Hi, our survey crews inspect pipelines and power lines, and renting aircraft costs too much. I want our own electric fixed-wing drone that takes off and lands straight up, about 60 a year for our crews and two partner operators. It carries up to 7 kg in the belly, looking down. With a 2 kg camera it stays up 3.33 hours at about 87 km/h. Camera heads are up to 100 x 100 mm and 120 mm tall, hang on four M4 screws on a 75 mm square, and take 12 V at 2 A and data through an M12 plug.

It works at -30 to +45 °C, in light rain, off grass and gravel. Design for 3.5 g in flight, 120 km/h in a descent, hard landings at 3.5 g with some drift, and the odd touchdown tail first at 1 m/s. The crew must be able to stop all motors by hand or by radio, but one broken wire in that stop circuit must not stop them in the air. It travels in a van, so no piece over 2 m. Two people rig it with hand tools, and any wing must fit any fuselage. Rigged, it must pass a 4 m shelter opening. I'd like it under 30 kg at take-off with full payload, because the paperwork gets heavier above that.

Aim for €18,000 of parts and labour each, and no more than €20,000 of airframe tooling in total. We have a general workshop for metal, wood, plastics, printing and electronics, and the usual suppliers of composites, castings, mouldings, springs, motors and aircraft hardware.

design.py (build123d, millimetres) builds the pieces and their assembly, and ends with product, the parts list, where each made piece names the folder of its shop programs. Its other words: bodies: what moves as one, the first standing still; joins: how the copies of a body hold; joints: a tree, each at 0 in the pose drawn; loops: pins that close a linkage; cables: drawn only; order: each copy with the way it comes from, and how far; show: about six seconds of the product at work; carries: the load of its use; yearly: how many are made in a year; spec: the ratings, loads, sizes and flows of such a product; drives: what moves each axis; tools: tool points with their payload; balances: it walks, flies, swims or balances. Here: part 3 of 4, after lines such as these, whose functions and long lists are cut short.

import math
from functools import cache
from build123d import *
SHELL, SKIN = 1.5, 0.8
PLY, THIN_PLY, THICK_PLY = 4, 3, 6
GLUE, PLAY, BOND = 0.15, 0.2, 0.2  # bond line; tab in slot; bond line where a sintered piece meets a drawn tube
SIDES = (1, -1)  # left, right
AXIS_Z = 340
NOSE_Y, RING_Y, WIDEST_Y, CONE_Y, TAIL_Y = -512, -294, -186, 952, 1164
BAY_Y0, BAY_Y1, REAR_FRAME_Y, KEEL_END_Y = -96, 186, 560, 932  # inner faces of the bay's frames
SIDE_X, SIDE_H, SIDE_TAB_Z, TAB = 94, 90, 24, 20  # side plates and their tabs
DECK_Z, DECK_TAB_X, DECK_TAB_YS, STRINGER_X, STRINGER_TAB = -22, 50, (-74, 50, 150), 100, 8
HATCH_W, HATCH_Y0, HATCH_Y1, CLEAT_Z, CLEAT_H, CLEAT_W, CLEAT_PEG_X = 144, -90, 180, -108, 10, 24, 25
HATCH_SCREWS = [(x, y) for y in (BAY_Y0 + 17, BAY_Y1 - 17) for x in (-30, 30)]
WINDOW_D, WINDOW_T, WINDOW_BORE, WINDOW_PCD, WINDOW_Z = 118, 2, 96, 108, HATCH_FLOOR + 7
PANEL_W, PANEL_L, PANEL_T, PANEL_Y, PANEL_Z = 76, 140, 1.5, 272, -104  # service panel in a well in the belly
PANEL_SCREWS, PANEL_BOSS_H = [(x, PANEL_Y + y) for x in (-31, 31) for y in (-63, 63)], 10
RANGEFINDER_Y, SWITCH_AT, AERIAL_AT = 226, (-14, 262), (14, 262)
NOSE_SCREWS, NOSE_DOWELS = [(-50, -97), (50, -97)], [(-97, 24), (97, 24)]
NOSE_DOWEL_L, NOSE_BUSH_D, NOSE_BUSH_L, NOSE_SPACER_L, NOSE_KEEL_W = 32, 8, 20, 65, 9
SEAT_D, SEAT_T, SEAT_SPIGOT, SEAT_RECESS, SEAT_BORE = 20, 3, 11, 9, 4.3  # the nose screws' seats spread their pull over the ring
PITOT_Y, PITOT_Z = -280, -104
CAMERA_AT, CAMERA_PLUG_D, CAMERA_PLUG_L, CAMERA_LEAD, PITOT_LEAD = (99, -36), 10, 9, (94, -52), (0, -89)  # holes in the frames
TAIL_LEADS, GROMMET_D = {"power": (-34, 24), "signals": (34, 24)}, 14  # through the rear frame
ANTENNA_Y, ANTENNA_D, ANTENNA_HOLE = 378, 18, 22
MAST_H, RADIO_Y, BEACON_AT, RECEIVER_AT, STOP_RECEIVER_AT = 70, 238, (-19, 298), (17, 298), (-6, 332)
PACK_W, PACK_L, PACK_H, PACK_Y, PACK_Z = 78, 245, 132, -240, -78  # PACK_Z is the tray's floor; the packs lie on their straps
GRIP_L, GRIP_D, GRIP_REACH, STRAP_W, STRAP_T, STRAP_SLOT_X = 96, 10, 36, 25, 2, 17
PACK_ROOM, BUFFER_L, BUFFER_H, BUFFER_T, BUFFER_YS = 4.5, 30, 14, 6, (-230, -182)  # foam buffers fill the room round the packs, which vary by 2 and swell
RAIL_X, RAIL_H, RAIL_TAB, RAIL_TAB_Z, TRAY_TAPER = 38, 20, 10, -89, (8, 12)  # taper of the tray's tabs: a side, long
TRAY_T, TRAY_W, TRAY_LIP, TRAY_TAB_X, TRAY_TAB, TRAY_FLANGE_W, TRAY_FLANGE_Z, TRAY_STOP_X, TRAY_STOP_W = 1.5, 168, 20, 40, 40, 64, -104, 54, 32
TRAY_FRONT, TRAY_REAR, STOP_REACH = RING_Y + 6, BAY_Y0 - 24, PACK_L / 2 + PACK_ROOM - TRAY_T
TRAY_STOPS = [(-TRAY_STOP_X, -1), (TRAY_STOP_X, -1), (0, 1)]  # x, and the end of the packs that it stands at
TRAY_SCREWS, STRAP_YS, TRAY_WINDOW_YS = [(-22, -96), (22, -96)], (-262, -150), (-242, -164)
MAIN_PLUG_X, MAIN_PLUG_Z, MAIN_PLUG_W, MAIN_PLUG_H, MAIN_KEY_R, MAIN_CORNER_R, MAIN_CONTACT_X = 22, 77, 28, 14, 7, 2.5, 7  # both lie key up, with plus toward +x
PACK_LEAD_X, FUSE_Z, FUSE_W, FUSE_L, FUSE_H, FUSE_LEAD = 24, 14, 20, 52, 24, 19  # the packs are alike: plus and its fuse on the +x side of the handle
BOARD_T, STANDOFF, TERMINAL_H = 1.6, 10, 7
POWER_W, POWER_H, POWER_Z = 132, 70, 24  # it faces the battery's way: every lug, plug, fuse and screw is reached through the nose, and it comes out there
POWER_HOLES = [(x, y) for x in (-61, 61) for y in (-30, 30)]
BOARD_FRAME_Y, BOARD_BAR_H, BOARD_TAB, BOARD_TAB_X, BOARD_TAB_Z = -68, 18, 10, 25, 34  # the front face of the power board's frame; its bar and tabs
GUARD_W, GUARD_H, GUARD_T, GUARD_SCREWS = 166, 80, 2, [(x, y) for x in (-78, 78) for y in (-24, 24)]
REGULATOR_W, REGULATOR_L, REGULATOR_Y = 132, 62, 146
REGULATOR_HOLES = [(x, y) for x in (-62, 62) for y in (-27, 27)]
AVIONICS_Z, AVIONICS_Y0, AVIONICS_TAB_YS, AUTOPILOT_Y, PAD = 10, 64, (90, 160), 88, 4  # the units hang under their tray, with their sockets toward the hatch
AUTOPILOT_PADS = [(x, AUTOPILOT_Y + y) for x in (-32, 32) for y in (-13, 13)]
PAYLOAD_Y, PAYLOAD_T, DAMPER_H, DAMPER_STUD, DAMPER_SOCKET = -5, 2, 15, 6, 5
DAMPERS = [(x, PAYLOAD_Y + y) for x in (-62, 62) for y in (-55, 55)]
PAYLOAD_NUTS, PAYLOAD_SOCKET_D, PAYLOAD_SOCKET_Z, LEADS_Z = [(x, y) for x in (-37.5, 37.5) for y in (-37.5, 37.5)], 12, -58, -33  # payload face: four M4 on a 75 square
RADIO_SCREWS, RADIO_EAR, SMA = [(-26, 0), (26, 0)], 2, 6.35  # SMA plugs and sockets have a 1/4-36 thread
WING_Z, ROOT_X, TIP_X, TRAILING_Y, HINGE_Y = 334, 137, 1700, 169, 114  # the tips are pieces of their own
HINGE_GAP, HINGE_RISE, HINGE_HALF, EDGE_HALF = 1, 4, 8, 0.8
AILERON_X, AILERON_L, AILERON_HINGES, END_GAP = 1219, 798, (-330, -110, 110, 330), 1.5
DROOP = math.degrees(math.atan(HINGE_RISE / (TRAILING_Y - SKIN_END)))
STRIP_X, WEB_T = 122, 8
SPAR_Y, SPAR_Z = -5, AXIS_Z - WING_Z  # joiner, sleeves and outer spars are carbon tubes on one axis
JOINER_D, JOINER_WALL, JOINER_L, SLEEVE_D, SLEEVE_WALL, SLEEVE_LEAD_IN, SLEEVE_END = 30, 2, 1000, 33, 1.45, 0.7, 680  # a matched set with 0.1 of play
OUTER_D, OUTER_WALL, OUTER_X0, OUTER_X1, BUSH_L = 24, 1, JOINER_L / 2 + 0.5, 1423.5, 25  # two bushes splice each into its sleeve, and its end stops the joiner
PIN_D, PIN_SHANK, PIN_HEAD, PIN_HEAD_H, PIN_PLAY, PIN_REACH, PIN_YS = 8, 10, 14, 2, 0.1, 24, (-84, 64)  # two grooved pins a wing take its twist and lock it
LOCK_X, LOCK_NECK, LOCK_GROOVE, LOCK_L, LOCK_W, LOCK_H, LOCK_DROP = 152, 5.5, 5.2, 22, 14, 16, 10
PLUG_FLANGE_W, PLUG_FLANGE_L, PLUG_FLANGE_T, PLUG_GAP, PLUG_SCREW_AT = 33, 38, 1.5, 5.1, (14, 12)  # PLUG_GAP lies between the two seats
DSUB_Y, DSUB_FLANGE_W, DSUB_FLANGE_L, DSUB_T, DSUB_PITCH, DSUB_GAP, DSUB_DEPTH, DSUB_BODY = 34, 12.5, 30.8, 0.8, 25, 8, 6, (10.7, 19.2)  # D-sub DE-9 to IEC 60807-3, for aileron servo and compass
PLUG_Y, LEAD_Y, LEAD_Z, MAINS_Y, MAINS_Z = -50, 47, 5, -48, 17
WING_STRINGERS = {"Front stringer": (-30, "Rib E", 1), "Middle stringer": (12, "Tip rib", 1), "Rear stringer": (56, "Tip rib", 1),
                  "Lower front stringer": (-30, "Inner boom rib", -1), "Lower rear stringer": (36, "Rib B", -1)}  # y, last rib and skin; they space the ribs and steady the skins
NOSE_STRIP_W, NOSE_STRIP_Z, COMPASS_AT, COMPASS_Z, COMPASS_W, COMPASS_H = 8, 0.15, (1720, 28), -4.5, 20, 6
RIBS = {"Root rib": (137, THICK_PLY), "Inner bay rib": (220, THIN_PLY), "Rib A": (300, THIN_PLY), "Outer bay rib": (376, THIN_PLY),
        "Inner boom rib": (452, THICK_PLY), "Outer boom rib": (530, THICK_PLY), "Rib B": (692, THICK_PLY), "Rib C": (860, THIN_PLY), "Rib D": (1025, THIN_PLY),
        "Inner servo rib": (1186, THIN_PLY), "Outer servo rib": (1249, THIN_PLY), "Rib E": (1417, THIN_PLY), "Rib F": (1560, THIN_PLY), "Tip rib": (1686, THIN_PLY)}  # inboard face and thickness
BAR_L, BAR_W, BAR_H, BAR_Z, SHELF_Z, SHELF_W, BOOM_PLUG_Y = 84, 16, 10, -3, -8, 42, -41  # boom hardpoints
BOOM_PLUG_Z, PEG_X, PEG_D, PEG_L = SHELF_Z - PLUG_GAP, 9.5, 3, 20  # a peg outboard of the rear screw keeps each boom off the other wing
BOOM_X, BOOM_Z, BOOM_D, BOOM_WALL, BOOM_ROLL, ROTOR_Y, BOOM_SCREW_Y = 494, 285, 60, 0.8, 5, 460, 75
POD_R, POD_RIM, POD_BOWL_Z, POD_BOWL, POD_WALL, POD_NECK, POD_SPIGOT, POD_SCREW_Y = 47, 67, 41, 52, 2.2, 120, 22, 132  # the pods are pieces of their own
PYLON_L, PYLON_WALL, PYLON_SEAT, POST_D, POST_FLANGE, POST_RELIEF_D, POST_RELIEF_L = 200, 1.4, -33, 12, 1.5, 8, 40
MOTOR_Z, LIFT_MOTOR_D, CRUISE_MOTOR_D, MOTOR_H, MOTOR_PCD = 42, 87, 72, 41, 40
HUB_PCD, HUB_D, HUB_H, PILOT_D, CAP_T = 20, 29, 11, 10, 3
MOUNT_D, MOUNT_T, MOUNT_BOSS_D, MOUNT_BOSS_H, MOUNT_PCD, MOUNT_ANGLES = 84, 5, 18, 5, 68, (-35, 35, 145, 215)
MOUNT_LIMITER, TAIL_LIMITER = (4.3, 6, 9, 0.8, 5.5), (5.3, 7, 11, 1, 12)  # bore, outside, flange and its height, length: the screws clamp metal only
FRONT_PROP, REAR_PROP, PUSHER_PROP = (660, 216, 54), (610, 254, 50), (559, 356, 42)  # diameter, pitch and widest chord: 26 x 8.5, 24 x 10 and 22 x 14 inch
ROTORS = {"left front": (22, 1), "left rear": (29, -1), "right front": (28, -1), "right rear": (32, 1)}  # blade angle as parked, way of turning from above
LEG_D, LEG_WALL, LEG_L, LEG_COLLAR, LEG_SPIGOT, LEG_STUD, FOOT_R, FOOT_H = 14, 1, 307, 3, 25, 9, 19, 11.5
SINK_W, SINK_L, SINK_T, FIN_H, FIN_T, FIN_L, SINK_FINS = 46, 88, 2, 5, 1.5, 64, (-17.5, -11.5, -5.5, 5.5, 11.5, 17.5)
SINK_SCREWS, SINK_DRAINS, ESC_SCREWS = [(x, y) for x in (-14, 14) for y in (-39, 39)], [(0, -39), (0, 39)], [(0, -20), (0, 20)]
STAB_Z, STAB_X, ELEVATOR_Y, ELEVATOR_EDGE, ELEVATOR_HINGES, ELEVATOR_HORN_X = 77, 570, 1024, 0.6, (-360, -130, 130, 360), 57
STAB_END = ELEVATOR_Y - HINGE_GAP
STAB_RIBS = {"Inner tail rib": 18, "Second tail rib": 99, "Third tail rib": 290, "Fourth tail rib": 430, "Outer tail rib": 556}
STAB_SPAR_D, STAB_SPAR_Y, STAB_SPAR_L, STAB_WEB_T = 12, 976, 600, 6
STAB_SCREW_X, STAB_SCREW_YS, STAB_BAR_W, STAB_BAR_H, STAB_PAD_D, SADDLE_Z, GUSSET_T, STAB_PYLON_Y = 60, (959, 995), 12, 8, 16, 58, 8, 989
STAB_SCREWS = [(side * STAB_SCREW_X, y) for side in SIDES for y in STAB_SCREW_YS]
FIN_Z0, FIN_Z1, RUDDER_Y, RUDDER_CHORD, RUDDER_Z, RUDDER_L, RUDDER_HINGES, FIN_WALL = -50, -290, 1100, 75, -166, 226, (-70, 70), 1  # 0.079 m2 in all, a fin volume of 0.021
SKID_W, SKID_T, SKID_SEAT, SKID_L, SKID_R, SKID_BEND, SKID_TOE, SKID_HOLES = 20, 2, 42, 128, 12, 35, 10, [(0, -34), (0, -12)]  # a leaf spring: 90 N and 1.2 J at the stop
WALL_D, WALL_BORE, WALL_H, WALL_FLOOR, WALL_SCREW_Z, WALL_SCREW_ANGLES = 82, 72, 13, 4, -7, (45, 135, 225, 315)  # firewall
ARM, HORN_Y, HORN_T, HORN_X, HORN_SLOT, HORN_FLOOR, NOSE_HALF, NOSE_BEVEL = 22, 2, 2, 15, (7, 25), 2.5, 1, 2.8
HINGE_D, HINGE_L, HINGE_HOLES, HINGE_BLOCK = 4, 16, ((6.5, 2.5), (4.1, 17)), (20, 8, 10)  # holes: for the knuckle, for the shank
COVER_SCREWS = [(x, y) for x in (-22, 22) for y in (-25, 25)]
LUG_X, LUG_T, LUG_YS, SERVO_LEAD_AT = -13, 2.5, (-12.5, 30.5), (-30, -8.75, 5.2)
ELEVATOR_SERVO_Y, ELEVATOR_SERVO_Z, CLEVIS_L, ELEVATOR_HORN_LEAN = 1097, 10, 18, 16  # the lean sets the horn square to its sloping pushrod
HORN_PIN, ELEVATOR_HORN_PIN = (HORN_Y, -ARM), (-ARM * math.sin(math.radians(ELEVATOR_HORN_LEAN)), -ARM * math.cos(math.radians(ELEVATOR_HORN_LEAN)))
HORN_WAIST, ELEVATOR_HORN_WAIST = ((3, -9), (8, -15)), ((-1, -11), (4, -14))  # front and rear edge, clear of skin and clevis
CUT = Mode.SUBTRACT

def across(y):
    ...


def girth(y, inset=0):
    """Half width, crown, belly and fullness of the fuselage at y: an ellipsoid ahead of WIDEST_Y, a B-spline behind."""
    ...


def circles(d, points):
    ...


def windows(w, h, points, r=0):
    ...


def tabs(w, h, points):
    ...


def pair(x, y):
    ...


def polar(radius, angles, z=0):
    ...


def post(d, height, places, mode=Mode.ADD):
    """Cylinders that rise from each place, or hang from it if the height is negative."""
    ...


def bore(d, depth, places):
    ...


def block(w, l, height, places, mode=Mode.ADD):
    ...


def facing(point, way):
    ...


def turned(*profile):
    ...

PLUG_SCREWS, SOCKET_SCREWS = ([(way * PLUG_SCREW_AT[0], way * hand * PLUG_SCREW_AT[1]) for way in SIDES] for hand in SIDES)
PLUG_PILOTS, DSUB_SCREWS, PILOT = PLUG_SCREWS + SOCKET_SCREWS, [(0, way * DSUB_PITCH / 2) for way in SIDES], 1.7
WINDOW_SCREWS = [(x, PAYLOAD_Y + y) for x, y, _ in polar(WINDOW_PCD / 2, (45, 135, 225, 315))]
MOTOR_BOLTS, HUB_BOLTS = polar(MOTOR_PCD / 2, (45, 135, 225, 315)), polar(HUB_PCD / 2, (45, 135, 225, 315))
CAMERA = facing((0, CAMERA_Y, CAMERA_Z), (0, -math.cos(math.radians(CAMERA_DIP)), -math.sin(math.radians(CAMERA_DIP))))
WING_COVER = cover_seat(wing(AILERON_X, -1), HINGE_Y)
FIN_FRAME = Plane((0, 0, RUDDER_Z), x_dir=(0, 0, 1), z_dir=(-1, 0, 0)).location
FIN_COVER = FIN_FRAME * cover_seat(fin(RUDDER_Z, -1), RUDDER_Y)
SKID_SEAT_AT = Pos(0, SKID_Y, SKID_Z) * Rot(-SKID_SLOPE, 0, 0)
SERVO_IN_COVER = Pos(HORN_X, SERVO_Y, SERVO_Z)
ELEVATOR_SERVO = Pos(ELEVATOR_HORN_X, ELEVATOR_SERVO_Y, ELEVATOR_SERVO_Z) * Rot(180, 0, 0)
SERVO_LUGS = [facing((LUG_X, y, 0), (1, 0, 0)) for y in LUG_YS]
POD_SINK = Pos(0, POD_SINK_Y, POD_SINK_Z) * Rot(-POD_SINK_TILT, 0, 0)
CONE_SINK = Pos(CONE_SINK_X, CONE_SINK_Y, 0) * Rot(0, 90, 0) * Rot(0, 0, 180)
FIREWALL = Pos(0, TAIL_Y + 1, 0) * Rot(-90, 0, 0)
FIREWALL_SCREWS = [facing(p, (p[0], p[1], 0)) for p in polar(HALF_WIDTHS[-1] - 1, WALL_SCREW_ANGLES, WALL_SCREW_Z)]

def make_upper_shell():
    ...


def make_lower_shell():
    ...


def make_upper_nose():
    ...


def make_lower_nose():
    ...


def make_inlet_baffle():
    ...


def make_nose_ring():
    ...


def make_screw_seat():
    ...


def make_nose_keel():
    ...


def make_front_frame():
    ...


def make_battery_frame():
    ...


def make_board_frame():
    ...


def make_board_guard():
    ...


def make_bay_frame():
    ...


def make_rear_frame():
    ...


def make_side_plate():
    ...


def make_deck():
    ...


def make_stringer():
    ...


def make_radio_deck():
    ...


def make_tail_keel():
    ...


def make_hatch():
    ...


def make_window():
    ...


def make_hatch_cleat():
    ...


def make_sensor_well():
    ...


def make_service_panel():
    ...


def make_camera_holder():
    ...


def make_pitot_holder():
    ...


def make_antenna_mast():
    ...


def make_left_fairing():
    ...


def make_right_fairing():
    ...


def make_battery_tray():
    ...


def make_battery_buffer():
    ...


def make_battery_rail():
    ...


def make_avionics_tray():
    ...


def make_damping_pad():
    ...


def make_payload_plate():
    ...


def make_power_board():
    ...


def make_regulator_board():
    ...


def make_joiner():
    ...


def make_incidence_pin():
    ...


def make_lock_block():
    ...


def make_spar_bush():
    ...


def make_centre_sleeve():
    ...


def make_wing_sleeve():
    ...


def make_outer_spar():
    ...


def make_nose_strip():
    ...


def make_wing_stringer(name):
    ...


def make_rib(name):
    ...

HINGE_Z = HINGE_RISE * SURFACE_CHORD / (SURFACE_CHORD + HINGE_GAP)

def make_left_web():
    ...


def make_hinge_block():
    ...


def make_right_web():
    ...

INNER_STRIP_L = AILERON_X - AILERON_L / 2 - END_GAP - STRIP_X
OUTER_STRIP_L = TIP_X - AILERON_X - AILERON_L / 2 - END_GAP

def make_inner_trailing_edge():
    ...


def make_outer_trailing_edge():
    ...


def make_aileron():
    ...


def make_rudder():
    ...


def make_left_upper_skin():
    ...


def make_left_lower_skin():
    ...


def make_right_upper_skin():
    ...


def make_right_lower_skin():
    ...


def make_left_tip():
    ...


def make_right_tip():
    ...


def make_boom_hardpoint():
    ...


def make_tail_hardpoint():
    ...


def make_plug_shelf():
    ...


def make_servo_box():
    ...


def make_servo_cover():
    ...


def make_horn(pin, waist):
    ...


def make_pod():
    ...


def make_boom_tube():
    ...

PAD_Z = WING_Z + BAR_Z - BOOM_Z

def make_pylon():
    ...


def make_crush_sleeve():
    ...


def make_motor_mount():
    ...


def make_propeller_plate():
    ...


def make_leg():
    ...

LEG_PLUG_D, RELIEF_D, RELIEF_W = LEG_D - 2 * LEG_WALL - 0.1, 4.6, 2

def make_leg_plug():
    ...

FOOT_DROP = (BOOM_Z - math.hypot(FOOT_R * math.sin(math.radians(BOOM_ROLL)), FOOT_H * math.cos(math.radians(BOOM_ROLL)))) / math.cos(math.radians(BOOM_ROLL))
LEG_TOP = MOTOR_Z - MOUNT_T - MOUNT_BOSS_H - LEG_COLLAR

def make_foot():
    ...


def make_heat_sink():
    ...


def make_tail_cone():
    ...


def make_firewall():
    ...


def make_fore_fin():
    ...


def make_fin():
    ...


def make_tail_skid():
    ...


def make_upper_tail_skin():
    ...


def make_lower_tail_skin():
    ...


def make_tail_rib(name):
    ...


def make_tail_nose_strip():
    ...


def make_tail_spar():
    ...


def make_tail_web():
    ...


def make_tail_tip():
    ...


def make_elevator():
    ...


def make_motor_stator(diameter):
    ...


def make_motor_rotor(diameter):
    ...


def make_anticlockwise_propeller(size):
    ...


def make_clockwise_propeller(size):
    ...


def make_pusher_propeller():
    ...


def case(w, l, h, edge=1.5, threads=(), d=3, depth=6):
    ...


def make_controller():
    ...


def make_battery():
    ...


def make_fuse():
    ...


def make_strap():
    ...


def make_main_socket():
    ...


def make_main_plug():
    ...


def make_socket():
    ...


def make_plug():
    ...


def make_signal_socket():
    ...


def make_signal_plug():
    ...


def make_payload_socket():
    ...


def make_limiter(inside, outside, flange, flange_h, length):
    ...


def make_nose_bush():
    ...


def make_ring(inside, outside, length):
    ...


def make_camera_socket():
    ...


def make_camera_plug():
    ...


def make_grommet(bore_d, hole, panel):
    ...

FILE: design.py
@cache
def make_servo_case():
    middle = sum(LUG_YS) / 2
    with BuildPart() as servo:
        with BuildSketch(Plane.YZ.offset(-37)):
            with Locations((middle, 0)):
                RectangleRounded(35.5, 15, 1.5)
        extrude(amount=32.5)
        with BuildSketch(Plane.YZ.offset(LUG_X)):
            with Locations((middle, 0)):
                RectangleRounded(49, 12, 1.5)
            circles(3.1, [(y, 0) for y in LUG_YS])
        extrude(amount=LUG_T)
        bore(6.06, 8, [facing((-12, 0, 0), (1, 0, 0))])
    return servo.part


@cache
def make_servo_output():
    with BuildPart() as output:  # 25-tooth spline with its arm
        post(6, 8, [facing((-11.9, 0, 0), (1, 0, 0))])
        post(9, 3.4, [facing((-4.4, 0, 0), (1, 0, 0))])
        with BuildSketch(Plane.YZ.offset(-1)):
            Polygon((-4.5, 0), (-3.5, -ARM), (3.5, -ARM), (4.5, 0), align=None)
            Circle(4.5)
            with Locations((0, -ARM)):
                Circle(3.5)
            circles(3, [(0, -ARM)])
        extrude(amount=2)
        post(5, 1.6, [facing((1, 0, 0), (1, 0, 0))])
    return output.part


@cache
def make_clevis():
    with BuildPart() as clevis:
        with BuildSketch(Plane.YZ):
            Circle(3.5)
            tabs(11, 7, [(5.5, 0)])
            circles(3, [(0, 0)])
        extrude(amount=3.5, both=True)
        block(HORN_T + PLAY, 17, 8, [(0, 0, -4)], CUT)
        post(6, CLEVIS_L - 11, [facing((0, 11, 0), (0, 1, 0))])
        bore(3, CLEVIS_L, [facing((0, 8, 0), (0, 1, 0))])
    return clevis.part


@cache
def make_clevis_pin():
    return turned((0, -5.2), (1.2, -5.2), (1.48, -4.9), (1.48, -4.25), (1.15, -4.25), (1.15, -3.6), (1.48, -3.6), (1.48, 3.5), (2.5, 3.5), (2.5, 4.5), (0, 4.5))


@cache
def make_clip():
    with BuildPart() as clip:
        with BuildSketch():
            Circle(3)
            circles(2.3, [(0, 0)])
            Polygon((0, -0.8), (3, -1.3), (3, 1.3), (0, 0.8), align=None, mode=CUT)
        extrude(amount=0.6)
    return clip.part

@cache
def make_spring_pin():
    neck = CLEVIS_L - 4
    with BuildPart() as pin:  # its leaf snaps round the clevis's neck, and a thumb takes it off
        post(2.96, -8, [facing((3.6, 0, 0), (1, 0, 0))])
        block(0.4, neck + 5, 5, [(3.75, (neck - 1) / 2, -2.5)])
        with BuildSketch(across(neck)):
            Circle(3.4)
            tabs(1, 2, [(3.3, 0)])
            circles(6, [(0, 0)])
            windows(4, 5.2, [(-3, 0)])
        extrude(amount=2, both=True)
    return pin.part


def hinge_half(way):
    with BuildPart() as half:
        with BuildSketch(Plane.YZ):
            Circle(HINGE_D / 2)
            tabs(2.3, 2.6, [(way * 1.15, 0)])
        extrude(amount=1.5 if way < 0 else 0.55, both=True)
        post(HINGE_D, HINGE_L - 2.3, [facing((0, way * 2.3, 0), (0, way, 0))])
    return half.part


@cache
def make_hinge_fork():
    with BuildPart() as fork:
        add(hinge_half(-1))
        block(1.2, 4.6, 6, [(0, 0, -3)], CUT)
        post(1.5, 3, [facing((-1.5, 0, 0), (1, 0, 0))])
    return fork.part


@cache
def make_hinge_tongue():
    with BuildPart() as tongue:
        add(hinge_half(1))
        bore(1.56, 3, [facing((-1.5, 0, 0), (1, 0, 0))])
    return tongue.part


@cache
def make_autopilot():
    with BuildPart() as unit:
        add(case(85, 44, 13, 4))
        block(46, 8, 4, [(0, 16, 9)], CUT)  # servo rail
    return unit.part


@cache
def make_radio():
    with BuildPart() as unit:
        add(case(42, 66, 18, 3))
        block(62, 14, RADIO_EAR, [(0, 0, 0)])
        bore(4.5, RADIO_EAR, RADIO_SCREWS)
        block(2, 56, -2, [(x, 0, 18) for x in range(-15, 16, 5)], CUT)
    return unit.part


@cache
def make_beacon():
    return case(30, 42, 14, 4)


@cache
def make_receiver():
    return case(36, 36, 12, 6)


@cache
def make_stop_receiver():
    return case(30, 16, 9)


@cache
def make_compass():
    return case(COMPASS_W, COMPASS_W, COMPASS_H)


@cache
def make_antenna_socket():
    return turned((0, -10), (3, -10), (3, 0), (6, 0), (6, 2), (SMA / 2, 2), (SMA / 2, 9), (0, 9))


@cache
def make_antenna():
    with BuildPart() as antenna:
        post(ANTENNA_D, 54, [(0, 0, 0)])
        fillet(antenna.edges().group_by(Axis.Z)[-1], 5)
        bore(SMA, 8, [(0, 0, 0)])
    return antenna.part


@cache
def make_aerial():
    return turned((0, 8), (SMA / 2, 8), (SMA / 2, 0), (5.5, 0), (5.5, -22), (3.5, -28), (3, -88), (0, -90))


@cache
def make_rangefinder():
    with BuildPart() as unit:
        add(case(35, 21, 13, 3))
        post(10, -2, pair(7, 0))
    return unit.part


@cache
def make_camera():
    return turned((0, -34), (7, -34), (7, -1), (6, 0), (4.5, 0), (4, -0.6), (0, 0.2))


@cache
def make_pitot():
    with BuildPart() as probe:
        post(8, -46, [(0, 0, 0)])
        add(facing((0, 6, -42), (0, -1, 0)) * turned((0, 0), (3, 0), (3, 72), (1.8, 78), (0.8, 78), (0.8, 66), (0, 66)))
    return probe.part


@cache
def make_switch():
    with BuildPart() as switch:
        block(13, 8, -10, [(0, 0, 0)])
        block(2, 0.8, -5, [(x, 0, -10) for x in (-4, 0, 4)])
        post(6, 8, [(0, 0, 0)])
        add(turned((0, 8), (1.35, 8), (1.6, 16.5), (1.1, 17.4), (0, 17.8)))
    return switch.part


@cache
def make_damper():
    with BuildPart() as damper:
        add(turned((0, DAMPER_STUD), (2, DAMPER_STUD), (2, 0), (7.5, 0), (7.5, -2), (6, -DAMPER_H / 2), (7.5, 2 - DAMPER_H), (7.5, -DAMPER_H), (2, -DAMPER_H), (2, DAMPER_SOCKET - DAMPER_H), (0, DAMPER_SOCKET - DAMPER_H)))
    return damper.part


@cache
def make_tee_nut():
    return turned((2, -1), (7.5, -1), (7.5, 0), (2.7, 0), (2.7, PLY - 0.2), (2, PLY - 0.2))


@cache
def make_insert():
    return turned((2, 0), (2.5, 0), (2.5, -8), (2, -8))


def hexagon(across_flats, height, d):
    with BuildPart() as nut:
        with BuildSketch():
            RegularPolygon(across_flats / 2, 6, major_radius=False)
            Circle(d / 2, mode=CUT)
        extrude(amount=height)
    return nut.part


@cache
def make_standoff():
    return hexagon(5.5, STANDOFF, 3)


@cache
def make_panel_nut(d):
    return hexagon(max(8, round(d) + 2), 1.6, d)


@cache
def make_nut():
    return hexagon(5.5, 2.4, 3)


@cache
def make_dowel(d, length):
    return turned((0, 0), (0.4 * d, 0), (d / 2, 0.1 * d), (d / 2, length - 0.1 * d), (0.4 * d, length), (0, length))


@cache
def make_clinch_nut():
    return turned((2, -0.9), (2.7, -0.9), (2.7, 0), (3.95, 0), (3.95, 2), (2, 2))


@cache
def make_rod(length):
    return turned((0, 0), (1.5, 0), (1.5, -length), (0, -length))


HEADS = {"ISO4762": {3: (5.5, 3, 2.5), 4: (7, 4, 3), 5: (8.5, 5, 4), 6: (10, 6, 5)}, "ISO7380": {3: (5.7, 1.65, 2), 4: (7.6, 2.2, 2.5), 5: (9.5, 2.75, 3)},
         "ISO10642": {3: (6.7, 0, 2)}, "ISO4026": {5: (5, 0, 2.5)}, "TAPPING": {2.2: (4.2, 1.8, 1.2), 2.9: (5.5, 2.4, 1.6)}}  # head's diameter, height and recess


@cache
def make_screw(standard, d, length):
    head, high, key = HEADS[standard][d]
    r, tip = d / 2, (0.8 * d, 0.1 * d) if standard == "TAPPING" else (0.12 * d, 0.39 * d)
    top = {"ISO4762": [(r, 0), (head / 2, 0), (head / 2, 0.9 * high), (0.45 * head, high)], "ISO10642": [(r, r - head / 2), (head / 2, 0)], "ISO4026": [(r, 0)],
           "ISO7380": [(r, 0), (head / 2, 0), (head / 2, 0.15 * high), (0.42 * head, 0.6 * high), (0.24 * head, high)],
           "TAPPING": [(r, 0), (head / 2, 0), (head / 2, 0.58 * high), (0.33 * head, high)]}[standard]
    with BuildPart() as screw:
        add(turned((0, -length), (tip[1], -length), (r, tip[0] - length), *top, (0, high)))
        with BuildSketch(Plane.XY.offset(high)):
            RegularPolygon(key / 2, 6, major_radius=False)
        extrude(amount=-max(0.55 * high, 1), mode=CUT)
    return screw.part


# ---------------------------------------------------------------- Places
UP, DOWN, FORE, AFT = (0, 0, 1), (0, 0, -1), (0, -1, 0), (0, 1, 0)
FUSELAGE, WING, STAB = Pos(0, 0, AXIS_Z), Pos(0, 0, WING_Z), Pos(0, 0, AXIS_Z + STAB_Z)


def point(place, *at):
    return (place * Pos(*at)).position


def way_of(place, *way):
    return point(place, *way) - place.position


def frame_at(rear_y):
    return FUSELAGE * Pos(0, rear_y, 0) * Rot(90, 0, 0)


def both_sides(origin, x, thickness):
    return [origin * Plane.YZ.offset(at).location for at in (x, -x - thickness)]


def on(places, *local):
    return [place * one for place in places for one in local]


def under(points, z):
    return [facing((p[0], p[1], z), DOWN) for p in points]


def over(points, z):
    return [Pos(p[0], p[1], z) for p in points]


POWER_BOARD, GUARD = (frame_at(y) * Pos(0, POWER_Z) for y in (BOARD_FRAME_Y - STANDOFF, BAY_Y0 - PLY))
HANGING = Rot(0, 180, 0)
REGULATOR_BOARD = FUSELAGE * Pos(0, REGULATOR_Y, AVIONICS_Z - STANDOFF) * HANGING
AUTOPILOT = FUSELAGE * Pos(0, AUTOPILOT_Y, AVIONICS_Z - PAD) * HANGING
SWITCH, AERIAL = FUSELAGE * facing((*SWITCH_AT, PANEL_Z + PANEL_T), DOWN), FUSELAGE * Pos(*AERIAL_AT, PANEL_Z)
RADIO, BEACON, RECEIVER, STOP_RECEIVER = (FUSELAGE * Pos(*at, -PLY / 2) * HANGING for at in ((0, RADIO_Y), BEACON_AT, RECEIVER_AT, STOP_RECEIVER_AT))
MAST = FUSELAGE * Pos(0, ANTENNA_Y, PLY / 2)
SPINE = FUSELAGE * Pos(0, ANTENNA_Y, girth(ANTENNA_Y)[1] - SHELL / 2) * Rot(math.degrees(math.atan(girth(ANTENNA_Y + 0.5)[1] - girth(ANTENNA_Y - 0.5)[1])), 0, 0)
CAMERA_PLUG = frame_at(RING_Y) * Pos(*CAMERA_AT)
FUSES = [frame_at(PACK_Y - PACK_L / 2) * Pos(side * PACK_W / 2 + PACK_LEAD_X, FUSE_Z) for side in SIDES]
BUFFERS = [FUSELAGE * Plane((x, y, PACK_Z + TRAY_LIP - BUFFER_H / 2), x_dir=Vector(UP).cross(Vector(way)), z_dir=way).location
           for x, y, way in [*((x, PACK_Y + end * (STOP_REACH + TRAY_T), (0, -end, 0)) for x, end in TRAY_STOPS), *((side * (TRAY_W / 2 - TRAY_T), y, (-side, 0, 0)) for side in SIDES for y in BUFFER_YS)]]
MAIN_PLUGS = [frame_at(RING_Y) * Pos(side * MAIN_PLUG_X, MAIN_PLUG_Z) for side in SIDES]
ROOT_PLUGS, SIGNAL_PLUGS = ([FUSELAGE * Plane((side * ROOT_X, y, 0), x_dir=UP, z_dir=(-side, 0, 0)).location for side in SIDES] for y in (PLUG_Y, DSUB_Y))
BOOM_PLUGS = [WING * Pos(side * BOOM_X, BOOM_PLUG_Y, BOOM_PLUG_Z) for side in SIDES]
PAYLOAD_Z = DECK_Z - DAMPER_H - PAYLOAD_T
PAYLOAD_SOCKET = frame_at(BAY_Y1) * Pos(0, PAYLOAD_SOCKET_Z)
SKID = FUSELAGE * SKID_SEAT_AT * Pos(0, 0, -SKID_T)
HANDS = [Rot(0, 0, 0), Rot(0, 0, 180)]  # a piece of the left side, turned for the right

BOOMS = [Pos(side * BOOM_X, 0, BOOM_Z) for side in SIDES]
TUBES = [BOOMS[0], BOOMS[1] * Rot(0, 0, 180)]
ROLLED = [boom * Rot(0, -side * BOOM_ROLL, 0) for side, boom in zip(SIDES, BOOMS)]
PODS = on(ROLLED, Pos(0, -ROTOR_Y, 0), Pos(0, ROTOR_Y, 0) * Rot(0, 0, 180))  # in the order of ROTORS
STATORS = [*on(PODS, Pos(0, 0, MOTOR_Z)), FUSELAGE * FIREWALL]
BELLS = [stator * Rot(0, 0, angle) for stator, angle in zip(STATORS, [*(angle for angle, _ in ROTORS.values()), 90])]
HUBS = on(BELLS, Pos(0, 0, MOTOR_H + HUB_H / 2))
SINKS = [*on(PODS, POD_SINK), FUSELAGE * CONE_SINK]
BOOM_POSTS = on(BOOMS, *over([(0, -BOOM_SCREW_Y), (0, BOOM_SCREW_Y)], PYLON_SEAT))

AILERON_LINES = [WING * Pos(side * AILERON_X, HINGE_Y, HINGE_Z) for side in SIDES]
SURFACES = {"left aileron": AILERON_LINES[0] * Rot(-DROOP, 0, 0), "right aileron": AILERON_LINES[1] * Rot(-DROOP, 0, 0),
            "rudder": FUSELAGE * FIN_FRAME * Pos(0, RUDDER_Y, 0), "elevator": STAB * Pos(0, ELEVATOR_Y, 0)}
THROWS = {"left aileron": 20.5, "right aileron": 20.5, "rudder": 25.5, "elevator": 20}  # of the servos; the surfaces reach 20 each way, the rudder 25
HINGE_XS = (AILERON_HINGES, AILERON_HINGES, RUDDER_HINGES, ELEVATOR_HINGES)
FORKS = [line * Pos(x, 0, 0) for line, xs in zip([*AILERON_LINES, SURFACES["rudder"], SURFACES["elevator"]], HINGE_XS) for x in xs]
TONGUES = [line * Pos(x, 0, 0) for line, xs in zip(SURFACES.values(), HINGE_XS) for x in xs]
HINGE_BLOCKS = [fork * Plane((0, -HINGE_GAP - web, 0), x_dir=(1, 0, 0), z_dir=FORE).location for forks, web in ((FORKS[:8], WEB_T), (FORKS[-4:], STAB_WEB_T)) for fork in forks]
HORNS = [line * Pos(x, 0, 0) for line, x in zip(SURFACES.values(), (HORN_X, HORN_X, HORN_X, ELEVATOR_HORN_X))]
COVERS = [*(WING * Pos(side * AILERON_X, 0, 0) * WING_COVER for side in SIDES), FUSELAGE * FIN_COVER]
SERVOS = [*on(COVERS, SERVO_IN_COVER), FUSELAGE * ELEVATOR_SERVO]


def linkage(servo, horn, hole):
    """The servo's arm, set square to the pushrod, and the two clevises."""
    pin, axis = point(horn, 0, *hole), way_of(horn, 1, 0, 0)
    local = (servo.inverse() * Pos(pin)).position
    turns = [math.degrees(math.atan2(local.Y, -local.Z) + way * math.acos(ARM / local.length)) for way in SIDES]
    arm = servo * Rot(min(turns, key=lambda turn: abs((turn + 180) % 360 - 180)), 0, 0)
    crank = point(arm, 0, 0, -ARM)
    way = (pin - crank).normalized()
    return arm, Plane(crank, x_dir=axis, z_dir=axis.cross(way)).location, Plane(pin, x_dir=axis, z_dir=way.cross(axis)).location


ARMS, CRANKS, ROD_ENDS = zip(*map(linkage, SERVOS, HORNS, (HORN_PIN, HORN_PIN, HORN_PIN, ELEVATOR_HORN_PIN)))
CLEVISES = [clevis for both in zip(CRANKS, ROD_ENDS) for clevis in both]
ROD_LENGTHS = (30, 30, 30, 70)
RODS = [crank * Pos(0, ((end.position - crank.position).length + length) / 2, 0) * Rot(-90, 0, 0) for crank, end, length in zip(CRANKS, ROD_ENDS, ROD_LENGTHS)]
CLIPS = on(CLEVISES[:7], Rot(0, 90, 0) * Pos(0, 0, -4.22) * Rot(0, 0, 90))

# Thread lock is a dry nylon patch: it outlasts rigging in the field and does not attack ABS. The legs' studs have it too.
SCREWS = {  # standard, diameter, length, places
    "Nose screw, thread lock": ("ISO4762", 4, 80, on([frame_at(RING_Y)], *over(NOSE_SCREWS, PLY + SEAT_T + NOSE_SPACER_L))),
    "Tray screw, thread lock": ("ISO4762", 4, 6, on([frame_at(RING_Y)], *over(TRAY_SCREWS, TRAY_T))),
    "Hatch screw, thread lock": ("ISO4762", 4, 10, on([FUSELAGE], *under(HATCH_SCREWS, CLEAT_Z - 3))),
    "Payload screw, thread lock": ("ISO4762", 4, 6, on([FUSELAGE], *under(DAMPERS, PAYLOAD_Z))),
    "Board screw, thread lock": ("ISO7380", 3, 6, on([POWER_BOARD], *over(POWER_HOLES, BOARD_T)) + on([REGULATOR_BOARD], *over(REGULATOR_HOLES, BOARD_T))),
    "Standoff screw, thread lock": ("ISO7380", 3, 8, on([POWER_BOARD], *under(POWER_HOLES, -STANDOFF - PLY)) + on([REGULATOR_BOARD], *under(REGULATOR_HOLES, -STANDOFF - THIN_PLY))),
    "Radio screw, thread lock": ("ISO7380", 4, 8, on([RADIO], *over(RADIO_SCREWS, RADIO_EAR))),
    "Wing screw, thread lock": ("ISO4026", 5, 8, on([FUSELAGE], *under([(side * LOCK_X, y) for side in SIDES for y in PIN_YS], -LOCK_NECK / 2 - 8))),
    "Boom screw, thread lock": ("ISO4762", 6, 90, on(BOOM_POSTS, facing((0, 0, -POST_FLANGE), DOWN))),
    "Tail screw, thread lock": ("ISO4762", 5, 20, on([FUSELAGE], *under(STAB_SCREWS, STAB_Z - STAB_BAR_H / 2 - TAIL_LIMITER[-1]))),
    "Motor screw, thread lock": ("ISO4762", 4, 10, on(STATORS[:4], *under(MOTOR_BOLTS, -MOUNT_T)) + on(STATORS[4:], *under(MOTOR_BOLTS, -WALL_FLOOR))),
    "Mount screw, thread lock": ("ISO4762", 4, 10, on(STATORS[:4], *under(polar(MOUNT_PCD / 2, MOUNT_ANGLES), -MOUNT_T - MOUNT_LIMITER[-1]))),
    "Firewall screw, thread lock": ("ISO10642", 3, 8, on(STATORS[4:], *FIREWALL_SCREWS)),
    "Propeller screw, thread lock": ("ISO7380", 4, 20, on(HUBS, *over(HUB_BOLTS, HUB_H / 2 + CAP_T))),
    "Controller screw, thread lock": ("ISO7380", 3, 6, on(SINKS, *under(ESC_SCREWS, -SINK_T))),
    "Skid screw, thread lock": ("ISO7380", 4, 8, on([SKID], *under(SKID_HOLES, 0))),
    "Heat sink screw": ("TAPPING", 2.9, 9.5, on(SINKS, *under(SINK_SCREWS, -SINK_T))),
    "Panel screw": ("TAPPING", 2.9, 9.5, on([FUSELAGE], *under(PANEL_SCREWS, PANEL_Z))),
    "Pod screw": ("TAPPING", 2.9, 9.5, on(PODS, facing((0, POD_SCREW_Y, -BOOM_D / 2), DOWN))),
    "Servo screw": ("TAPPING", 2.9, 9.5, on(SERVOS, *on(SERVO_LUGS, Pos(0, 0, LUG_T)))),
    "Cover screw": ("TAPPING", 2.2, 6.5, on(COVERS, *under(COVER_SCREWS, 0))),
    "Plug screw": ("TAPPING", 2.2, 6.5, on(ROOT_PLUGS + BOOM_PLUGS, *over(PLUG_SCREWS, PLUG_FLANGE_T))),
    "Socket screw": ("TAPPING", 2.2, 6.5, on(ROOT_PLUGS + BOOM_PLUGS, *under(SOCKET_SCREWS, PLUG_GAP - PLUG_FLANGE_T))),
    "Signal plug screw": ("TAPPING", 2.2, 6.5, on(SIGNAL_PLUGS, *over(DSUB_SCREWS, DSUB_T))),
    "Signal socket screw": ("TAPPING", 2.2, 6.5, on(SIGNAL_PLUGS, *under(DSUB_SCREWS, DSUB_GAP - DSUB_T))),
    "Guard screw": ("TAPPING", 2.2, 6.5, on([GUARD], *over(GUARD_SCREWS, GUARD_T))),
    "Window screw": ("TAPPING", 2.2, 6.5, on([FUSELAGE], *over(WINDOW_SCREWS, WINDOW_Z + WINDOW_T))),
}


def screws(name):
    return [place * make_screw(*SCREWS[name][:3]) for place in SCREWS[name][3]]


def ribs(name):
    return [place * make_rib(name) for place in both_sides(WING, *RIBS[name])]


def wing_stringers(name):
    return [WING * Pos(0, WING_STRINGERS[name][0], 0) * hand * Rot(90, 0, 0) * Pos(0, 0, -THIN_PLY / 2) * make_wing_stringer(name) for hand in HANDS]


def tail_ribs(name):
    return [place * make_tail_rib(name) for place in both_sides(STAB, STAB_RIBS[name], THIN_PLY)]


if __name__ == "__main__":
    assembly = Compound(children=[
        FUSELAGE * make_lower_shell(),  # Lower shell-1
        FUSELAGE * make_upper_shell(),  # Upper shell-1
        FUSELAGE * make_lower_nose(),  # Lower nose-1
        FUSELAGE * make_upper_nose(),  # Upper nose-1
        frame_at(RING_Y) * make_nose_ring(),  # Nose ring-1
        FUSELAGE * make_inlet_baffle(),  # Inlet baffle-1
        FUSELAGE * Pos(0, 0, -THIN_PLY / 2) * make_nose_keel(),  # Nose keel-1
        frame_at(RING_Y + PLY) * make_front_frame(),  # Front frame-1
        frame_at(BAY_Y0) * make_battery_frame(),  # Battery frame-1
        frame_at(BOARD_FRAME_Y + PLY) * make_board_frame(),  # Board frame-1
        GUARD * make_board_guard(),  # Board guard-1
        frame_at(BAY_Y1 + PLY) * make_bay_frame(),  # Bay frame-1
        frame_at(REAR_FRAME_Y + PLY) * make_rear_frame(),  # Rear frame-1
        *[place * make_side_plate() for place in both_sides(FUSELAGE, SIDE_X, PLY)],  # Side plate
        FUSELAGE * Pos(0, 0, DECK_Z) * make_deck(),  # Deck-1
        *[FUSELAGE * Rot(0, turn, 0) * Pos(0, 0, -PLY / 2) * make_stringer() for turn in (0, 180)],  # Stringer
        *[place * make_battery_rail() for place in both_sides(FUSELAGE, RAIL_X - PLY / 2, PLY)],  # Battery rail
        FUSELAGE * Pos(0, 0, -PLY / 2) * make_radio_deck(),  # Radio deck-1
        FUSELAGE * Pos(0, 0, -PLY / 2) * make_tail_keel(),  # Tail keel-1
        *[frame_at(RING_Y + PLY) * Pos(*at) * make_tee_nut() for at in NOSE_SCREWS + TRAY_SCREWS],  # Tee nut
        *[FUSELAGE * place * make_tee_nut() for place in under(DAMPERS, DECK_Z + PLY) + under([(x, RADIO_Y + y) for x, y in RADIO_SCREWS], PLY / 2)],  # Tee nut
        *[frame_at(RING_Y - PLY + NOSE_DOWEL_L) * Pos(*at) * make_dowel(6, NOSE_DOWEL_L) for at in NOSE_DOWELS],  # Nose dowel
        *[frame_at(RING_Y) * place * make_nose_bush() for place in under(NOSE_DOWELS, 0)],  # Nose bush
        *[frame_at(RING_Y) * place * make_screw_seat() for place in over(NOSE_SCREWS, PLY)],  # Screw seat
        *[frame_at(RING_Y) * place * make_ring(4.3, 7, NOSE_SPACER_L) for place in over(NOSE_SCREWS, PLY + SEAT_T)],  # Nose spacer
        *[frame_at(RING_Y) * place * make_ring(4, 8, 0.5) for place in over(NOSE_SCREWS, 0.3)],  # Retaining washer
        FUSELAGE * make_hatch(),  # Hatch-1
        FUSELAGE * Pos(0, PAYLOAD_Y, WINDOW_Z) * make_window(),  # Window-1
        *[FUSELAGE * Pos(0, y, CLEAT_Z) * Rot(0, 0, turn) * make_hatch_cleat() for y, turn in ((BAY_Y0, 0), (BAY_Y1, 180))],  # Hatch cleat
        *[FUSELAGE * place * make_insert() for place in under(HATCH_SCREWS, CLEAT_Z) + on([SKID_SEAT_AT], *under(SKID_HOLES, 0))],  # Insert
        FUSELAGE * make_sensor_well(),  # Sensor well-1
        FUSELAGE * Pos(0, 0, PANEL_Z) * make_service_panel(),  # Service panel-1
        FUSELAGE * Pos(0, RANGEFINDER_Y, PANEL_Z + PANEL_T) * make_rangefinder(),  # Rangefinder-1
        SWITCH * make_switch(),  # Arming switch-1
        SWITCH * Pos(0, 0, PANEL_T) * make_panel_nut(6),  # Switch nut-1
        AERIAL * make_aerial(),  # Radio aerial-1
        AERIAL * Pos(0, 0, PANEL_T) * make_panel_nut(SMA),  # Aerial nut-1
        FUSELAGE * make_camera_holder(),  # Camera holder-1
        FUSELAGE * CAMERA * make_camera(),  # Forward camera-1
        CAMERA_PLUG * make_camera_plug(),  # Camera plug-1
        CAMERA_PLUG * make_camera_socket(),  # Camera socket-1
        FUSELAGE * Pos(0, PITOT_Y, PITOT_Z) * make_pitot_holder(),  # Pitot holder-1
        FUSELAGE * Pos(0, PITOT_Y, PITOT_Z) * make_pitot(),  # Pitot probe-1
        MAST * make_antenna_mast(),  # Antenna mast-1
        MAST * Pos(0, 0, MAST_H) * make_antenna_socket(),  # Antenna socket-1
        MAST * Pos(0, 0, MAST_H + 2) * make_antenna(),  # Satellite antenna-1
        SPINE * make_grommet(ANTENNA_D - 0.5, ANTENNA_HOLE, SHELL),  # Antenna grommet-1
        *[frame_at(REAR_FRAME_Y + PLY / 2) * Pos(*at) * make_grommet(GROMMET_D - 5, GROMMET_D, PLY) for at in TAIL_LEADS.values()],  # Cable grommet
        RECEIVER * make_receiver(),  # Satellite receiver-1
        RADIO * make_radio(),  # Radio-1
        BEACON * make_beacon(),  # Beacon-1
        STOP_RECEIVER * make_stop_receiver(),  # Stop receiver-1
        *[WING * Pos(side * COMPASS_AT[0], COMPASS_AT[1], COMPASS_Z) * HANGING * make_compass() for side in SIDES],  # Compass
        POWER_BOARD * make_power_board(),  # Power board-1
        REGULATOR_BOARD * make_regulator_board(),  # Regulator board-1
        *[place * make_standoff() for place in on([POWER_BOARD], *over(POWER_HOLES, -STANDOFF)) + on([REGULATOR_BOARD], *over(REGULATOR_HOLES, -STANDOFF))],  # Standoff
        FUSELAGE * Pos(0, 0, AVIONICS_Z) * make_avionics_tray(),  # Avionics tray-1
        *[FUSELAGE * place * make_damping_pad() for place in over(AUTOPILOT_PADS, AVIONICS_Z - PAD)],  # Damping pad
        AUTOPILOT * make_autopilot(),  # Autopilot-1
        *[FUSELAGE * place * make_damper() for place in over(DAMPERS, DECK_Z)],  # Payload damper
        FUSELAGE * Pos(0, PAYLOAD_Y, PAYLOAD_Z) * make_payload_plate(),  # Payload plate-1
        *[FUSELAGE * Pos(0, PAYLOAD_Y, 0) * place * make_clinch_nut() for place in over(PAYLOAD_NUTS, PAYLOAD_Z + PAYLOAD_T)],  # Clinch nut
        PAYLOAD_SOCKET * make_payload_socket(),  # Payload socket-1
        PAYLOAD_SOCKET * Pos(0, 0, -PLY) * HANGING * make_panel_nut(PAYLOAD_SOCKET_D),  # Socket nut-1
        FUSELAGE * Pos(0, 0, PACK_Z) * make_battery_tray(),  # Battery tray-1
        *[FUSELAGE * Pos(side * PACK_W / 2, PACK_Y, PACK_Z + STRAP_T + PACK_H / 2) * make_battery() for side in SIDES],  # Battery
        *[place * make_fuse() for place in FUSES],  # Main fuse
        *[place * make_battery_buffer() for place in BUFFERS],  # Battery buffer
        *[FUSELAGE * Pos(0, y, PACK_Z) * make_strap() for y in STRAP_YS],  # Battery strap
        *[place * make_main_socket() for place in MAIN_PLUGS],  # Main socket
        *[place * make_main_plug() for place in MAIN_PLUGS],  # Main plug
        WING * make_left_fairing(),  # Left fairing-1
        WING * make_right_fairing(),  # Right fairing-1
        FUSELAGE * Pos(0, SPAR_Y, 0) * make_centre_sleeve(),  # Centre sleeve-1
        FUSELAGE * Pos(0, SPAR_Y, 0) * make_joiner(),  # Wing joiner-1
        *[FUSELAGE * Pos(side * ROOT_X, y, 0) * hand * make_lock_block() for side, hand in zip(SIDES, HANDS) for y in PIN_YS],  # Lock block
        *[FUSELAGE * facing((side * SIDE_X, y, 0), (side, 0, 0)) * make_incidence_pin() for side in SIDES for y in PIN_YS],  # Incidence pin
        *[place * make_socket() for place in ROOT_PLUGS + BOOM_PLUGS],  # Socket
        *[place * make_plug() for place in ROOT_PLUGS + BOOM_PLUGS],  # Plug
        *[place * make_signal_socket() for place in SIGNAL_PLUGS],  # Signal socket

        *[place * make_signal_plug() for place in SIGNAL_PLUGS],  # Signal plug
        *[FUSELAGE * Pos(side * ROOT_X, SPAR_Y, 0) * hand * make_wing_sleeve() for side, hand in zip(SIDES, HANDS)],  # Wing sleeve
        *[WING * Pos(x, SPAR_Y, SPAR_Z) * make_outer_spar() for x in (OUTER_X0, -OUTER_X1)],  # Outer spar
        *[WING * facing((side * x, SPAR_Y, SPAR_Z), (-side, 0, 0)) * make_spar_bush() for side in SIDES for x in (OUTER_X0 + BUSH_L, SLEEVE_END)],  # Spar bush
        *ribs("Root rib"),  # Root rib
        *ribs("Inner bay rib"),  # Inner bay rib
        *ribs("Rib A"),  # Rib A
        *ribs("Outer bay rib"),  # Outer bay rib
        *ribs("Inner boom rib"),  # Inner boom rib
        *ribs("Outer boom rib"),  # Outer boom rib
        *ribs("Rib B"),  # Rib B
        *ribs("Rib C"),  # Rib C
        *ribs("Rib D"),  # Rib D
        *ribs("Inner servo rib"),  # Inner servo rib
        *ribs("Outer servo rib"),  # Outer servo rib
        *ribs("Rib E"),  # Rib E
        *ribs("Rib F"),  # Rib F
        *ribs("Tip rib"),  # Tip rib
        *wing_stringers("Front stringer"),  # Front stringer
        *wing_stringers("Middle stringer"),  # Middle stringer
        *wing_stringers("Rear stringer"),  # Rear stringer
        *wing_stringers("Lower front stringer"),  # Lower front stringer
        *wing_stringers("Lower rear stringer"),  # Lower rear stringer
        *[WING * Pos(0, 0, NOSE_STRIP_Z) * Rot(0, turn, 0) * Pos(0, 0, -THICK_PLY / 2) * make_nose_strip() for turn in (0, 180)],  # Nose strip
        *[WING * Pos(side * BOOM_X, y, BAR_Z) * hand * make_boom_hardpoint() for side, hand in zip(SIDES, HANDS) for y in (-BOOM_SCREW_Y, BOOM_SCREW_Y)],  # Boom hardpoint
        *[WING * Pos(side * BOOM_X, BOOM_PLUG_Y, SHELF_Z) * make_plug_shelf() for side in SIDES],  # Plug shelf
        WING * make_left_web(),  # Left web-1
        WING * make_right_web(),  # Right web-1
        WING * make_left_upper_skin(),  # Left upper skin-1
        WING * make_left_lower_skin(),  # Left lower skin-1
        WING * make_right_upper_skin(),  # Right upper skin-1
        WING * make_right_lower_skin(),  # Right lower skin-1
        WING * make_left_tip(),  # Left wing tip-1
        WING * make_right_tip(),  # Right wing tip-1
        *[WING * Pos(side * (STRIP_X + INNER_STRIP_L / 2), 0, 0) * make_inner_trailing_edge() for side in SIDES],  # Inner trailing edge
        *[WING * Pos(side * (TIP_X - OUTER_STRIP_L / 2), 0, 0) * make_outer_trailing_edge() for side in SIDES],  # Outer trailing edge
        *[SURFACES[name] * make_aileron() for name in ("left aileron", "right aileron")],  # Aileron
        *[place * make_servo_box() for place in COVERS[:2]],  # Servo box
        *[place * make_servo_cover() for place in COVERS],  # Servo cover
        *[place * make_servo_case() for place in SERVOS],  # Servo case
        *[place * make_servo_output() for place in ARMS],  # Servo arm
        *[place * Plane.YZ.offset(-HORN_T / 2).location * make_horn(HORN_PIN, HORN_WAIST) for place in HORNS[:3]],  # Horn
        HORNS[3] * Plane.YZ.offset(-HORN_T / 2).location * make_horn(ELEVATOR_HORN_PIN, ELEVATOR_HORN_WAIST),  # Elevator horn-1
        *[place * make_clevis() for place in CLEVISES],  # Clevis
        *[place * Rot(0, 90, 0) * make_clevis_pin() for place in CLEVISES[:7]],  # Clevis pin
        *[place * make_clip() for place in CLIPS],  # Clip
        CLEVISES[7] * make_spring_pin(),  # Spring pin-1
        *[place * make_rod(ROD_LENGTHS[0]) for place in RODS[:3]],  # Pushrod
        RODS[3] * make_rod(ROD_LENGTHS[3]),  # Elevator pushrod-1
        *[place * facing((0, CLEVIS_L, 0), AFT) * make_nut() for place in CLEVISES],  # Lock nut
        *[place * make_hinge_fork() for place in FORKS],  # Hinge fork
        *[place * make_hinge_tongue() for place in TONGUES],  # Hinge tongue
        *[place * make_hinge_block() for place in HINGE_BLOCKS],  # Hinge block
        *[place * make_boom_tube() for place in TUBES],  # Boom tube
        *[place * make_pylon() for place in BOOMS],  # Pylon
        *[boom * Pos(side * PEG_X, BOOM_SCREW_Y, PAD_Z + BAR_H - PEG_L) * make_dowel(PEG_D, PEG_L) for side, boom in zip(SIDES, BOOMS)],  # Boom peg
        *[place * make_crush_sleeve() for place in BOOM_POSTS],  # Crush sleeve
        *[place * make_pod() for place in PODS],  # Motor pod
        *[place * make_motor_mount() for place in STATORS[:4]],  # Motor mount
        *[place * make_limiter(*MOUNT_LIMITER) for place in SCREWS["Mount screw, thread lock"][3]],  # Mount limiter
        *[place * make_motor_stator(LIFT_MOTOR_D) for place in STATORS[:4]],  # Lift motor stator
        *[place * make_motor_rotor(LIFT_MOTOR_D) for place in BELLS[:4]],  # Lift motor rotor
        STATORS[4] * make_motor_stator(CRUISE_MOTOR_D),  # Cruise motor stator-1
        BELLS[4] * make_motor_rotor(CRUISE_MOTOR_D),  # Cruise motor rotor-1
        HUBS[0] * make_anticlockwise_propeller(FRONT_PROP),  # Left front propeller-1
        HUBS[1] * make_clockwise_propeller(REAR_PROP),  # Left rear propeller-1
        HUBS[2] * make_clockwise_propeller(FRONT_PROP),  # Right front propeller-1
        HUBS[3] * make_anticlockwise_propeller(REAR_PROP),  # Right rear propeller-1
        HUBS[4] * Rot(180, 0, 0) * make_pusher_propeller(),  # Pusher propeller-1
        *[place * Pos(0, 0, HUB_H / 2) * make_propeller_plate() for place in HUBS],  # Clamp plate
        *[place * make_heat_sink() for place in SINKS],  # Heat sink
        *[place * make_controller() for place in SINKS],  # Motor controller
        *[place * Pos(0, 0, LEG_TOP + LEG_COLLAR) * make_leg_plug() for place in PODS],  # Leg plug
        *[place * Pos(0, 0, LEG_TOP) * make_leg() for place in PODS],  # Leg
        *[place * Pos(0, 0, -FOOT_DROP) * make_foot() for place in PODS],  # Foot
        FUSELAGE * make_tail_cone(),  # Tail cone-1
        STATORS[4] * make_firewall(),  # Firewall-1
        FUSELAGE * make_fin(),  # Fin-1
        FUSELAGE * make_fore_fin(),  # Fore fin-1
        SKID * make_tail_skid(),  # Tail skid-1
        SURFACES["rudder"] * make_rudder(),  # Rudder-1
        STAB * make_upper_tail_skin(),  # Upper tail skin-1
        STAB * make_lower_tail_skin(),  # Lower tail skin-1
        STAB * Pos(0, STAB_SPAR_Y, 0) * make_tail_spar(),  # Tail spar-1
        STAB * Pos(0, STAB_END, 0) * Rot(90, 0, 0) * make_tail_web(),  # Tail web-1
        *tail_ribs("Inner tail rib"),  # Inner tail rib
        *tail_ribs("Second tail rib"),  # Second tail rib
        *tail_ribs("Third tail rib"),  # Third tail rib
        *tail_ribs("Fourth tail rib"),  # Fourth tail rib
        *tail_ribs("Outer tail rib"),  # Outer tail rib
        STAB * Pos(0, 0, -THIN_PLY / 2) * make_tail_nose_strip(),  # Tail nose strip-1
        *[STAB * place * make_tail_hardpoint() for place in over(STAB_SCREWS, -STAB_BAR_H / 2)],  # Tail hardpoint
        *[place * make_limiter(*TAIL_LIMITER) for place in SCREWS["Tail screw, thread lock"][3]],  # Tail limiter
        *[STAB * Rot(0, turn, 0) * make_tail_tip() for turn in (0, 180)],  # Tail tip
        SURFACES["elevator"] * make_elevator(),  # Elevator-1
        *screws("Nose screw, thread lock"),  # Nose screw, thread lock
        *screws("Tray screw, thread lock"),  # Tray screw, thread lock
        *screws("Hatch screw, thread lock"),  # Hatch screw, thread lock
        *screws("Payload screw, thread lock"),  # Payload screw, thread lock
        *screws("Board screw, thread lock"),  # Board screw, thread lock
        *screws("Standoff screw, thread lock"),  # Standoff screw, thread lock
        *screws("Radio screw, thread lock"),  # Radio screw, thread lock
        *screws("Wing screw, thread lock"),  # Wing screw, thread lock
        *screws("Boom screw, thread lock"),  # Boom screw, thread lock
        *screws("Tail screw, thread lock"),  # Tail screw, thread lock
        *screws("Motor screw, thread lock"),  # Motor screw, thread lock
        *screws("Mount screw, thread lock"),  # Mount screw, thread lock
        *screws("Firewall screw, thread lock"),  # Firewall screw, thread lock
        *screws("Propeller screw, thread lock"),  # Propeller screw, thread lock
        *screws("Controller screw, thread lock"),  # Controller screw, thread lock
        *screws("Skid screw, thread lock"),  # Skid screw, thread lock
        *screws("Heat sink screw"),  # Heat sink screw
        *screws("Panel screw"),  # Panel screw
        *screws("Pod screw"),  # Pod screw
        *screws("Servo screw"),  # Servo screw
        *screws("Cover screw"),  # Cover screw
        *screws("Plug screw"),  # Plug screw
        *screws("Socket screw"),  # Socket screw
        *screws("Signal plug screw"),  # Signal plug screw
        *screws("Signal socket screw"),  # Signal socket screw
        *screws("Guard screw"),  # Guard screw
        *screws("Window screw"),  # Window screw
    ])


# ---------------------------------------------------------------- Pieces
WHITE, BLACK, ALLOY, CARBON = "#e9e9ee paint", "black plastic", "aluminium", "#17171a plastic"
PITCHES = {3: 0.5, 4: 0.7, 5: 0.8, 6: 1, SMA: 0.706}


def made(material, finish, *pieces, **words):
    return {name: {"folder": name.lower().replace(" ", "_"), "material": material, "finish": finish, **words} for name in pieces}


def bought(what, finish, grams, *threads, **words):
    return {"bought": what, "finish": finish, "grams": grams, "threads": [t for some in threads for t in some], **words}


def tapped(d, points, z0, z1, male=False, pitch=None):
    return [{"male": male, "d": d, "pitch": pitch or PITCHES[d], "from": [p[0], p[1], z0], "to": [p[0], p[1], z1]} for p in points]


def threads_at(d, places, z0, z1):
    return [{"male": False, "d": d, "pitch": PITCHES[d], "from": point(place, 0, 0, z0), "to": point(place, 0, 0, z1)} for place in places]


CENTRE = [(0, 0)]
BASE_THREADS, HUB_THREADS = tapped(4, MOTOR_BOLTS, 0, 7.5), tapped(4, HUB_BOLTS, MOTOR_H, MOTOR_H - 7)
LIFT_MOTOR = "brushless outrunner motor 8115, 170 rpm/V, 50 V, 60 A, 2500 W, sensorless, with two ball bearings"
CRUISE_MOTOR = "brushless outrunner motor 6615, 150 rpm/V, 50 V, 50 A, 2200 W, sensorless, with two ball bearings"
SERVO = "digital servo 8.4 V, 2.4 N m, steel gears 300:1, magnetic encoder, 15 mm case, with 25T arm"
HINGE = "pinned hinge point 4 mm"
PIECES = {
    **made("ABS", WHITE, "Lower shell", "Upper shell", "Lower nose", "Upper nose", "Upper tail skin", "Lower tail skin"),
    **made("plywood", WHITE, *(f"{hand} {part} skin" for hand in ("Left", "Right") for part in ("upper", "lower"))),
    **made("plywood", "plywood", "Nose ring", "Front frame", "Battery frame", "Bay frame", "Rear frame", "Side plate", "Deck", "Stringer", "Radio deck", "Tail keel", "Avionics tray", "Plug shelf", "Tail web", *RIBS, *STAB_RIBS,
           "Nose keel", "Board frame", "Battery rail", "Nose strip", "Tail nose strip", *WING_STRINGERS),
    **made("PA12", WHITE, "Hatch", "Sensor well", "Left fairing", "Right fairing", "Left wing tip", "Right wing tip", "Servo cover", "Pylon", "Motor pod", "Tail cone", "Fin", "Fore fin", "Tail tip"),
    **made("PA12", "grey plastic", "Hatch cleat", "Camera holder", "Pitot holder", "Antenna mast", "Servo box", "Inlet baffle"),
    **made("spruce", WHITE, "Inner trailing edge", "Outer trailing edge", "Aileron", "Rudder", "Elevator"),
    **made("spruce", "spruce", "Left web", "Right web", "Hinge block"),
    **made("acrylic", "clear", "Window", "Board guard"),
    **made("aluminium 7075-T6", ALLOY, "Incidence pin", "Tail spar"),
    **made("aluminium 7075-T6", WHITE, "Leg"),
    **made("aluminium 6061-T6", WHITE, "Boom tube"),
    **made("aluminium 6061-T6", ALLOY, "Lock block", "Screw seat", "Spar bush", "Boom hardpoint", "Tail hardpoint", "Crush sleeve", "Motor mount", "Clamp plate", "Heat sink", "Firewall", "Horn", "Elevator horn"),
    **made("aluminium 7075-T6", ALLOY, "Leg plug", threads=tapped(6, CENTRE, RELIEF_W, LEG_STUD, male=True)),
    **made("aluminium 5052-H32", ALLOY, "Battery tray", "Payload plate", "Service panel"),
    **made("rubber EPDM", "black rubber", "Foot"),
    **made("foam", "black foam", "Damping pad", "Battery buffer"),
    **made("stainless spring steel 301", "stainless steel", "Tail skid"),
    **made("FR4", "green plastic", "Power board", "Regulator board"),
    "Wing joiner": bought(f"roll-wrapped carbon wing tube {JOINER_D} x {JOINER_WALL} x {JOINER_L}, ground", CARBON, 270, material="carbon fibre"),
    "Centre sleeve": bought(f"carbon wing-tube sleeve {SLEEVE_D} x {2 * ROOT_X - 1}, wound on a mandrel to slide on {JOINER_D}", CARBON, 60, material="carbon fibre"),
    "Wing sleeve": bought(f"carbon wing-tube sleeve {SLEEVE_D} x {SLEEVE_END - ROOT_X}, wound on a mandrel to slide on {JOINER_D}", CARBON, 120, material="carbon fibre"),
    "Outer spar": bought(f"roll-wrapped carbon tube {OUTER_D} x {OUTER_WALL} x {OUTER_X1 - OUTER_X0:g}", CARBON, 103, material="carbon fibre"),
    "Lift motor stator": bought(LIFT_MOTOR, "#3a3a3e paint", 330, BASE_THREADS, material="aluminium"),
    "Lift motor rotor": bought(LIFT_MOTOR, "#84848e paint", 190, HUB_THREADS, material="aluminium"),
